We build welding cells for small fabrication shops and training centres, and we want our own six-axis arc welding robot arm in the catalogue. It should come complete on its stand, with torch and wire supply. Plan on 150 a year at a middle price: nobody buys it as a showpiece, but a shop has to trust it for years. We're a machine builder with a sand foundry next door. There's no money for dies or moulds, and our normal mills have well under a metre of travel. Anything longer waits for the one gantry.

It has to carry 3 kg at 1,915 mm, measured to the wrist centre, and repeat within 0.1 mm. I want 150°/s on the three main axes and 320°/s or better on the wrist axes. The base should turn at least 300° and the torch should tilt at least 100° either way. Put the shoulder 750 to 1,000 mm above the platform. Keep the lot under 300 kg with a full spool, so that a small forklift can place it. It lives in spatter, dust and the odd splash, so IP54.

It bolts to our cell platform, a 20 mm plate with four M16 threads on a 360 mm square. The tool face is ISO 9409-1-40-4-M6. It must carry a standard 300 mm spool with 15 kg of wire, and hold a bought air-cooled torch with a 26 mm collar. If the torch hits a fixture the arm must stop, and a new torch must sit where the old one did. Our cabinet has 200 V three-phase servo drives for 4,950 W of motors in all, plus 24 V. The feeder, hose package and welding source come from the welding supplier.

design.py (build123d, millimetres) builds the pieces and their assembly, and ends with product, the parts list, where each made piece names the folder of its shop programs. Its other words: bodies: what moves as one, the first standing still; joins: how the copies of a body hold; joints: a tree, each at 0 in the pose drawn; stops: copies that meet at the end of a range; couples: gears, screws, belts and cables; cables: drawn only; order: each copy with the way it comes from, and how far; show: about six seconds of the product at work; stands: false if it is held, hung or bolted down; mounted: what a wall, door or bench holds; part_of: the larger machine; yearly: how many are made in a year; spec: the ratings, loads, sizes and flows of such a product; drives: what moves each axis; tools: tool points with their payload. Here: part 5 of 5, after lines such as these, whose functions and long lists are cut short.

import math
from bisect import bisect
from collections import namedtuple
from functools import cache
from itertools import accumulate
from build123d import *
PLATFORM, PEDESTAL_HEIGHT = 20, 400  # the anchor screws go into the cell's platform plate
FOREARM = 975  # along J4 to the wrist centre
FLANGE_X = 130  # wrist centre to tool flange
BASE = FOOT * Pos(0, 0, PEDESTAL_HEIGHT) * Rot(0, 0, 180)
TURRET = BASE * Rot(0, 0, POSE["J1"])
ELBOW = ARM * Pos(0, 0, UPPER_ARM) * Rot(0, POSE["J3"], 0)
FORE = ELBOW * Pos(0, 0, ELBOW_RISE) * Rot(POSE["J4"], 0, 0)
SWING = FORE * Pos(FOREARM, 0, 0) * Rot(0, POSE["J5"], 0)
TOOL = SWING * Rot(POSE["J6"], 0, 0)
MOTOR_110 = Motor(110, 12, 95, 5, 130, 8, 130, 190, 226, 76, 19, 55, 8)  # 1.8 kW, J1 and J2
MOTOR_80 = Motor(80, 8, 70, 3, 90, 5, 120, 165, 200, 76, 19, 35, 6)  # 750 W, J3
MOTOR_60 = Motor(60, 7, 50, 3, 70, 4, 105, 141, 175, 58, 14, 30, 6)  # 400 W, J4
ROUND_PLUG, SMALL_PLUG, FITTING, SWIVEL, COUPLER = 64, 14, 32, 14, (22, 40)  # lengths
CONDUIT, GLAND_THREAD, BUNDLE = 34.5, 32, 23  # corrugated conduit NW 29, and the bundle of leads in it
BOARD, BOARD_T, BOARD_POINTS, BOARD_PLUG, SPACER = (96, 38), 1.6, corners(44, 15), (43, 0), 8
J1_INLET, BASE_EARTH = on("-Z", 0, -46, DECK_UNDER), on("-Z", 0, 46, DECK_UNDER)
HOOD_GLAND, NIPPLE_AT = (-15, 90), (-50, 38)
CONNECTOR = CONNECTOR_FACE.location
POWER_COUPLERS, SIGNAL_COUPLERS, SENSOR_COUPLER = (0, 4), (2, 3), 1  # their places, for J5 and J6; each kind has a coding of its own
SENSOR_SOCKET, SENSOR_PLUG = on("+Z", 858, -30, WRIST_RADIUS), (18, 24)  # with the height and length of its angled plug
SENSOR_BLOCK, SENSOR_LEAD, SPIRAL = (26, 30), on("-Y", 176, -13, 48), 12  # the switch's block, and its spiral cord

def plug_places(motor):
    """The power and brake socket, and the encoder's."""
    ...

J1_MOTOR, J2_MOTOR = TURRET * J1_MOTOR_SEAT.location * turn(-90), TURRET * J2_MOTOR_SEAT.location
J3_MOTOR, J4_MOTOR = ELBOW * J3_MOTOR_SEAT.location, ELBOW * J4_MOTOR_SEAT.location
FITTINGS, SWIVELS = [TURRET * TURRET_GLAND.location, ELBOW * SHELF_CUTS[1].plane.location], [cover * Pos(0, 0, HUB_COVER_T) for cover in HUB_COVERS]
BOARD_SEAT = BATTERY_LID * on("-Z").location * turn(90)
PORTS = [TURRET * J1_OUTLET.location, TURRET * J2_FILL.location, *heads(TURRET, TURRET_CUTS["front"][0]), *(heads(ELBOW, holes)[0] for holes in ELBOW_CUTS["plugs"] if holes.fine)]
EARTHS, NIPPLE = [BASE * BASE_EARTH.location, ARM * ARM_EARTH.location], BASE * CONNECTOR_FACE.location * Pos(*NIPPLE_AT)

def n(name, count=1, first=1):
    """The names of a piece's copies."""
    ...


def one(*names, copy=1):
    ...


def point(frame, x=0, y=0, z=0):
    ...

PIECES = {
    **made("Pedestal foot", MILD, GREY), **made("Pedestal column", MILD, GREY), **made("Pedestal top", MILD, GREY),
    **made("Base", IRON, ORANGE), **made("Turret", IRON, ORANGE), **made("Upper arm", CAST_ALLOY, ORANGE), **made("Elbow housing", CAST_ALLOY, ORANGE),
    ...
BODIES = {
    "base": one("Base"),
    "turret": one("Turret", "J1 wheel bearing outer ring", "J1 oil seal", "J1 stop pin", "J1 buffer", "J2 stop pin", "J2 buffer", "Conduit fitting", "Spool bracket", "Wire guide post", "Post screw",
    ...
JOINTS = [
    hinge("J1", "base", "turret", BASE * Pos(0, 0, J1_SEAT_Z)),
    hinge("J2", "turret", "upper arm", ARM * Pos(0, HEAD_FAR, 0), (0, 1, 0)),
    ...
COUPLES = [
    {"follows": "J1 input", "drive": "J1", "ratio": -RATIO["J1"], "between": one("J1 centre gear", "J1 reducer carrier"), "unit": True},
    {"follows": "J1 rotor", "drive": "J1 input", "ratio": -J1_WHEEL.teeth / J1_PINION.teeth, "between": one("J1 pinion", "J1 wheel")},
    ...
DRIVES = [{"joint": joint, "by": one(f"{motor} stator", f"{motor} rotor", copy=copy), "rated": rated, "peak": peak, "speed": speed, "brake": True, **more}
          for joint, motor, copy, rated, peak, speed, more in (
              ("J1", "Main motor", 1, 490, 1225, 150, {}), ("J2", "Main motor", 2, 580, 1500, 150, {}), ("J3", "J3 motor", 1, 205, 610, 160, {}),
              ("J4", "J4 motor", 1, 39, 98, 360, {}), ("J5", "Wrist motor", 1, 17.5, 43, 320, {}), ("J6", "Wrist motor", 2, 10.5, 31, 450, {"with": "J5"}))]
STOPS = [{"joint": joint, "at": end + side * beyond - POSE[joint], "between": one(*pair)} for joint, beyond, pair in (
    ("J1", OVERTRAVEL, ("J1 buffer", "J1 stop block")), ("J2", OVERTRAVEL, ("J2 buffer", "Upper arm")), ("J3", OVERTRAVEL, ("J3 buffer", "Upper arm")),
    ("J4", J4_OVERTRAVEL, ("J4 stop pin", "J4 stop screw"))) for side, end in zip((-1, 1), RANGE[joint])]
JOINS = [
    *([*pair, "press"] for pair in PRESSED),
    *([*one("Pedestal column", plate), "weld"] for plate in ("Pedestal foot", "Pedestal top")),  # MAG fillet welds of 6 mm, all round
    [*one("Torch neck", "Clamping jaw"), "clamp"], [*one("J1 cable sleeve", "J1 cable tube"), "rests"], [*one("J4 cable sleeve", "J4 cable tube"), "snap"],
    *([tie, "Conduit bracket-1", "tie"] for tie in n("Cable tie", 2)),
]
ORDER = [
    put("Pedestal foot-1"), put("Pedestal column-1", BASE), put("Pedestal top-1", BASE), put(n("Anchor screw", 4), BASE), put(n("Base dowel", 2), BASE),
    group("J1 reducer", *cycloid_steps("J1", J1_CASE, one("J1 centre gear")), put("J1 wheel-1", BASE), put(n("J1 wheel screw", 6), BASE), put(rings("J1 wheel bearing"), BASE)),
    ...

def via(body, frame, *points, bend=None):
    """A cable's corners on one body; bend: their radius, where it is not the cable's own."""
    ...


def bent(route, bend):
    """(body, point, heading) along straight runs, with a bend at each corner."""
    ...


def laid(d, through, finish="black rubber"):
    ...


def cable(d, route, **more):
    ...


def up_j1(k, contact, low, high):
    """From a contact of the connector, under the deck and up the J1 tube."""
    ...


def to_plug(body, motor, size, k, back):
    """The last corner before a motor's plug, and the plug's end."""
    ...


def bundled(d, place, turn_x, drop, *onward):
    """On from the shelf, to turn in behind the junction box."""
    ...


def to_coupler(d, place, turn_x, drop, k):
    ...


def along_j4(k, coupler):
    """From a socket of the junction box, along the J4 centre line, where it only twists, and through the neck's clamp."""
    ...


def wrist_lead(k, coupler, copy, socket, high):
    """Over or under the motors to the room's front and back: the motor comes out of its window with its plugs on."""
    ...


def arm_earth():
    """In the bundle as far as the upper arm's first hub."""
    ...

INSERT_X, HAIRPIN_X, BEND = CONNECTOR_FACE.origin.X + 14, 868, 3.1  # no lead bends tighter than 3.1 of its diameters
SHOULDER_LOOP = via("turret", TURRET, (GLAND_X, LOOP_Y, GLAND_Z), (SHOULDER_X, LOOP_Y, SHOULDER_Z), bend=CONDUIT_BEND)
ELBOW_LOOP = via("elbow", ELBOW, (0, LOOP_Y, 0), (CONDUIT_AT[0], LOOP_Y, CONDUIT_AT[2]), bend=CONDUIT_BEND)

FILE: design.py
# Supply rails. All come from the controller's cabinet through the floor cable and 70 of the base connector's 72 contacts. The cabinet holds the breakers and fuses; its stop circuit cuts the drives and drops the brakes.
# Each motor has a screened power lead and a screened encoder lead of its own, torsion-rated to 360 degrees a metre either way. Those of J3 to J6 run as one loose bundle
#   Motor phases, 200 V, one drive each:
#     J1 and J2: 7 A, 21 A peak, on three 10 A contacts a phase, 1.5 mm2 in a 9 mm lead.
#     J3: 4.5 A, 13.5 A peak, on two contacts a phase, 1 mm2 in an 8 mm lead that runs unbroken to the motor.
#     J4: 2.8 A, 7 A peak, on one contact a phase, 0.5 mm2 in a 6 mm lead that runs unbroken to the motor.
#     J5 and J6: 1.1 A, 3.3 A peak, on one contact a phase, 0.25 mm2 in 5 mm leads, each through an M-coded 8 A socket of the junction box.
#   Earth: a core to each motor's frame, which earths turret, elbow and forearm; a lead of its own to the base, and one in the bundle to the upper arm.
#   Brakes, 24 V, 2.6 A in all, one output each and three returns, in the motor's power lead.
#   Encoders, 5 V, 0.6 A in all, with a twisted pair to each drive, in 6 mm leads to J1, J2 and J3, and 5 mm leads to J4, J5 and J6; the last two pass A-coded sockets of the junction box.
#   Encoder back-up, 3.6 V, 0.2 mA, from two fused cells under the battery lid to two contacts of the connector, and on in each encoder lead.
#   Shock sensor, 24 V, 10 mA: its break switch lies in the stop circuit, by a 4 mm lead through bundle, a B-coded socket of the junction box and forearm to the socket on the wrist, and a spiral cord from there.
# Twist: at J1 every lead has half a metre between its clamp and its next grip. At J2 and J3 the conduits turn in their swivels, and the bundle twists over the 1.8 m between its two grips.
# The hose package, which brings current, gas and wire to the torch, is left out with the feeder
CABLES = [
    laid(22, bent(via("base", BASE * CONNECTOR, (0, *HOOD_GLAND), (0, HOOD_GLAND[0], HOOD_GLAND[1] + 70))
                  + via("base", BASE, (-402, 0, 11 - PLATFORM - PEDESTAL_HEIGHT), (-312, 180, 11 - PLATFORM - PEDESTAL_HEIGHT)), 68)),
    # The battery lead's loop lets the lid come off with the encoders still fed.
    cable(4, via("base", BOARD_SEAT * Pos(*BOARD_PLUG, SPACER + BOARD_T), (0, 0, 8), (0, 0, 80)) + via("base", BASE, (-163, -43, 46), (-163, -30, 92), (-195, -8, 92), (INSERT_X, -8, 92))),
    cable(9, up_j1(0, (12, 40), 17, 242) + via("turret", TURRET, (-125, 15, 242), (-112, 80, 300)) + to_plug("turret", J1_MOTOR, MOTOR_110, 0, 72)),
    cable(6, up_j1(1, (-6, 56), 29, 220) + via("turret", TURRET, (-100, -10, 226), (-140, -5, 320), (-85, 65, 395)) + to_plug("turret", J1_MOTOR, MOTOR_110, 1, 34)),
    cable(9, up_j1(2, (12, 28), 6, 220) + via("turret", TURRET, (75, 82, 320), (40, 92, 405), (-8, 105, 440)) + to_plug("turret", J2_MOTOR, MOTOR_110, 0, 55)),
    cable(6, up_j1(3, (3, 56), 29, 262) + via("turret", TURRET, (14, 45, 275), (22, 70, 390), (8, 135, 425), (8, 215, 440)) + to_plug("turret", J2_MOTOR, MOTOR_110, 1, 36)),
    cable(CONDUIT, via("turret", FITTINGS[0], (0, 0, FITTING)) + SHOULDER_LOOP + via("shoulder swivel", SWIVELS[0], (0, 0, SWIVEL + FITTING))),
    cable(CONDUIT, via("elbow swivel", SWIVELS[1], (0, 0, SWIVEL + FITTING)) + ELBOW_LOOP + via("elbow", FITTINGS[1], (0, 0, FITTING))),
    bundled(8, None, -146, 0, via("elbow", ELBOW, (-140, 5, 100), (-122, 110, 28)), to_plug("elbow", J3_MOTOR, MOTOR_80, 0, 45)),
    bundled(6, 3, -156, 0, via("elbow", ELBOW, (-152, 5, 102), (-132, 150, 45)), to_plug("elbow", J3_MOTOR, MOTOR_80, 1, 45)),
    bundled(6, 5, -124, 18, via("elbow", J4_MOTOR * plug_places(MOTOR_60)[0].location, (0, -59, 6), (0, -SMALL_PLUG / 2, 6))),
    bundled(5, 2, -133, 0, to_plug("elbow", J4_MOTOR, MOTOR_60, 1, 20)),
    to_coupler(5, 8, -102, 18, POWER_COUPLERS[0]), to_coupler(4, 7, -109, 15, SENSOR_COUPLER), to_coupler(5, 6, -116, 16, SIGNAL_COUPLERS[0]),
    to_coupler(5, 0, -102, 0, SIGNAL_COUPLERS[1]), to_coupler(5, 1, -109, 0, POWER_COUPLERS[1]),
    arm_earth(),
    wrist_lead(2, POWER_COUPLERS[0], 1, 0, -38), wrist_lead(3, SIGNAL_COUPLERS[0], 1, 1, -29), wrist_lead(0, POWER_COUPLERS[1], 2, 0, 38), wrist_lead(1, SIGNAL_COUPLERS[1], 2, 1, 29),
    cable(4, along_j4(4, SENSOR_COUPLER) + via("forearm", FORE, (690, 0, 0), (700, SENSOR_SOCKET.origin.Y, 26)) + via("forearm", FORE * SENSOR_SOCKET.location, (0, 0, -27), (0, 0, -9))),
    # The sensor's spiral cord stretches fourfold, round the wrist; it is drawn as the tube that its coils fill
    cable(SPIRAL, via("forearm", FORE * SENSOR_SOCKET.location, (0, -SENSOR_PLUG[1], SENSOR_PLUG[0]), (0, -85, SENSOR_PLUG[0])) + via("forearm", FORE, (FOREARM - 20, -125, 50))
          + via("swing body", SWING, (95, -120, 20)) + via("tool", TOOL * SENSOR_LEAD.location, (0, 0, 62), (0, 0, 0))),
    cable(4, via("base", EARTHS[0], (-9, 0, 9), (-9, 0, 25)) + via("base", BASE, (-125, 34, 24), (-180, 12, 52), (INSERT_X, 12, 52)), finish="green plastic"),
    # The J1 grease hose, from the nipple to the inlet under the reducer.
    cable(8, via("base", NIPPLE, (0, 0, -16), (0, 0, -30)) + via("base", BASE, (-178, -38, 22), (-70, -38, 22)) + via("base", BASE * J1_INLET.location, (-40, 0, 18), (-20, 0, 18)), finish="white plastic"),
]

product = {
    "name": "Six-axis arc welding robot, 3 kg at 1,915 mm",
    "yearly": 150,
    "pieces": PIECES,
    "bodies": BODIES,
    "joins": JOINS,
    "joints": JOINTS,
    "couples": COUPLES,
    "drives": DRIVES,
    "stops": STOPS,
    "tools": [{"on": "Tool flange-1", "at": point(TOOL, FLANGE_X), "payload_kg": 3}],
    "cables": CABLES,
    "order": ORDER,
    "show": [{"move": {"J1": -25, "J2": 45, "J3": -35, "J4": -26, "J5": 15, "J6": 12}, "seconds": 1.4},
             {"move": {"J1": 10, "J2": 58, "J3": -52, "J4": 20, "J5": 25, "J6": -40}, "seconds": 1.4, "steady": True},
             {"move": {"J1": 45, "J2": 45, "J3": -35, "J4": 50, "J5": 10, "J6": -90}, "seconds": 1.4, "steady": True},
             {"move": {"J1": 60, "J2": 15, "J3": -55, "J4": -50, "J5": -100, "J6": 60}, "seconds": 1.2},
             {"move": {"J1": 0, "J2": 0, "J3": 0, "J4": 0, "J5": 0, "J6": 0}, "seconds": 1.2}],
    "stands": False,
    "mounted": one("Pedestal foot") + n("Anchor screw", 4),
    "part_of": "welding cell",
    # Each flow is a grease change, from one port to the other with both plugs out.
    "spec": {"grams": 257000, "volts": 200, "watts": 4950, "ip": 54, "mates": [["Tool flange-1", "PCD 40"]],
             "flows": [{"of": "grease", "bar": 0.3, "in": point(PORTS[inlet], z=-9), "out": point(PORTS[outlet], z=-9), "bore": bore} for inlet, outlet, bore in ((2, 1, 5), (6, 5, 5))]},
}
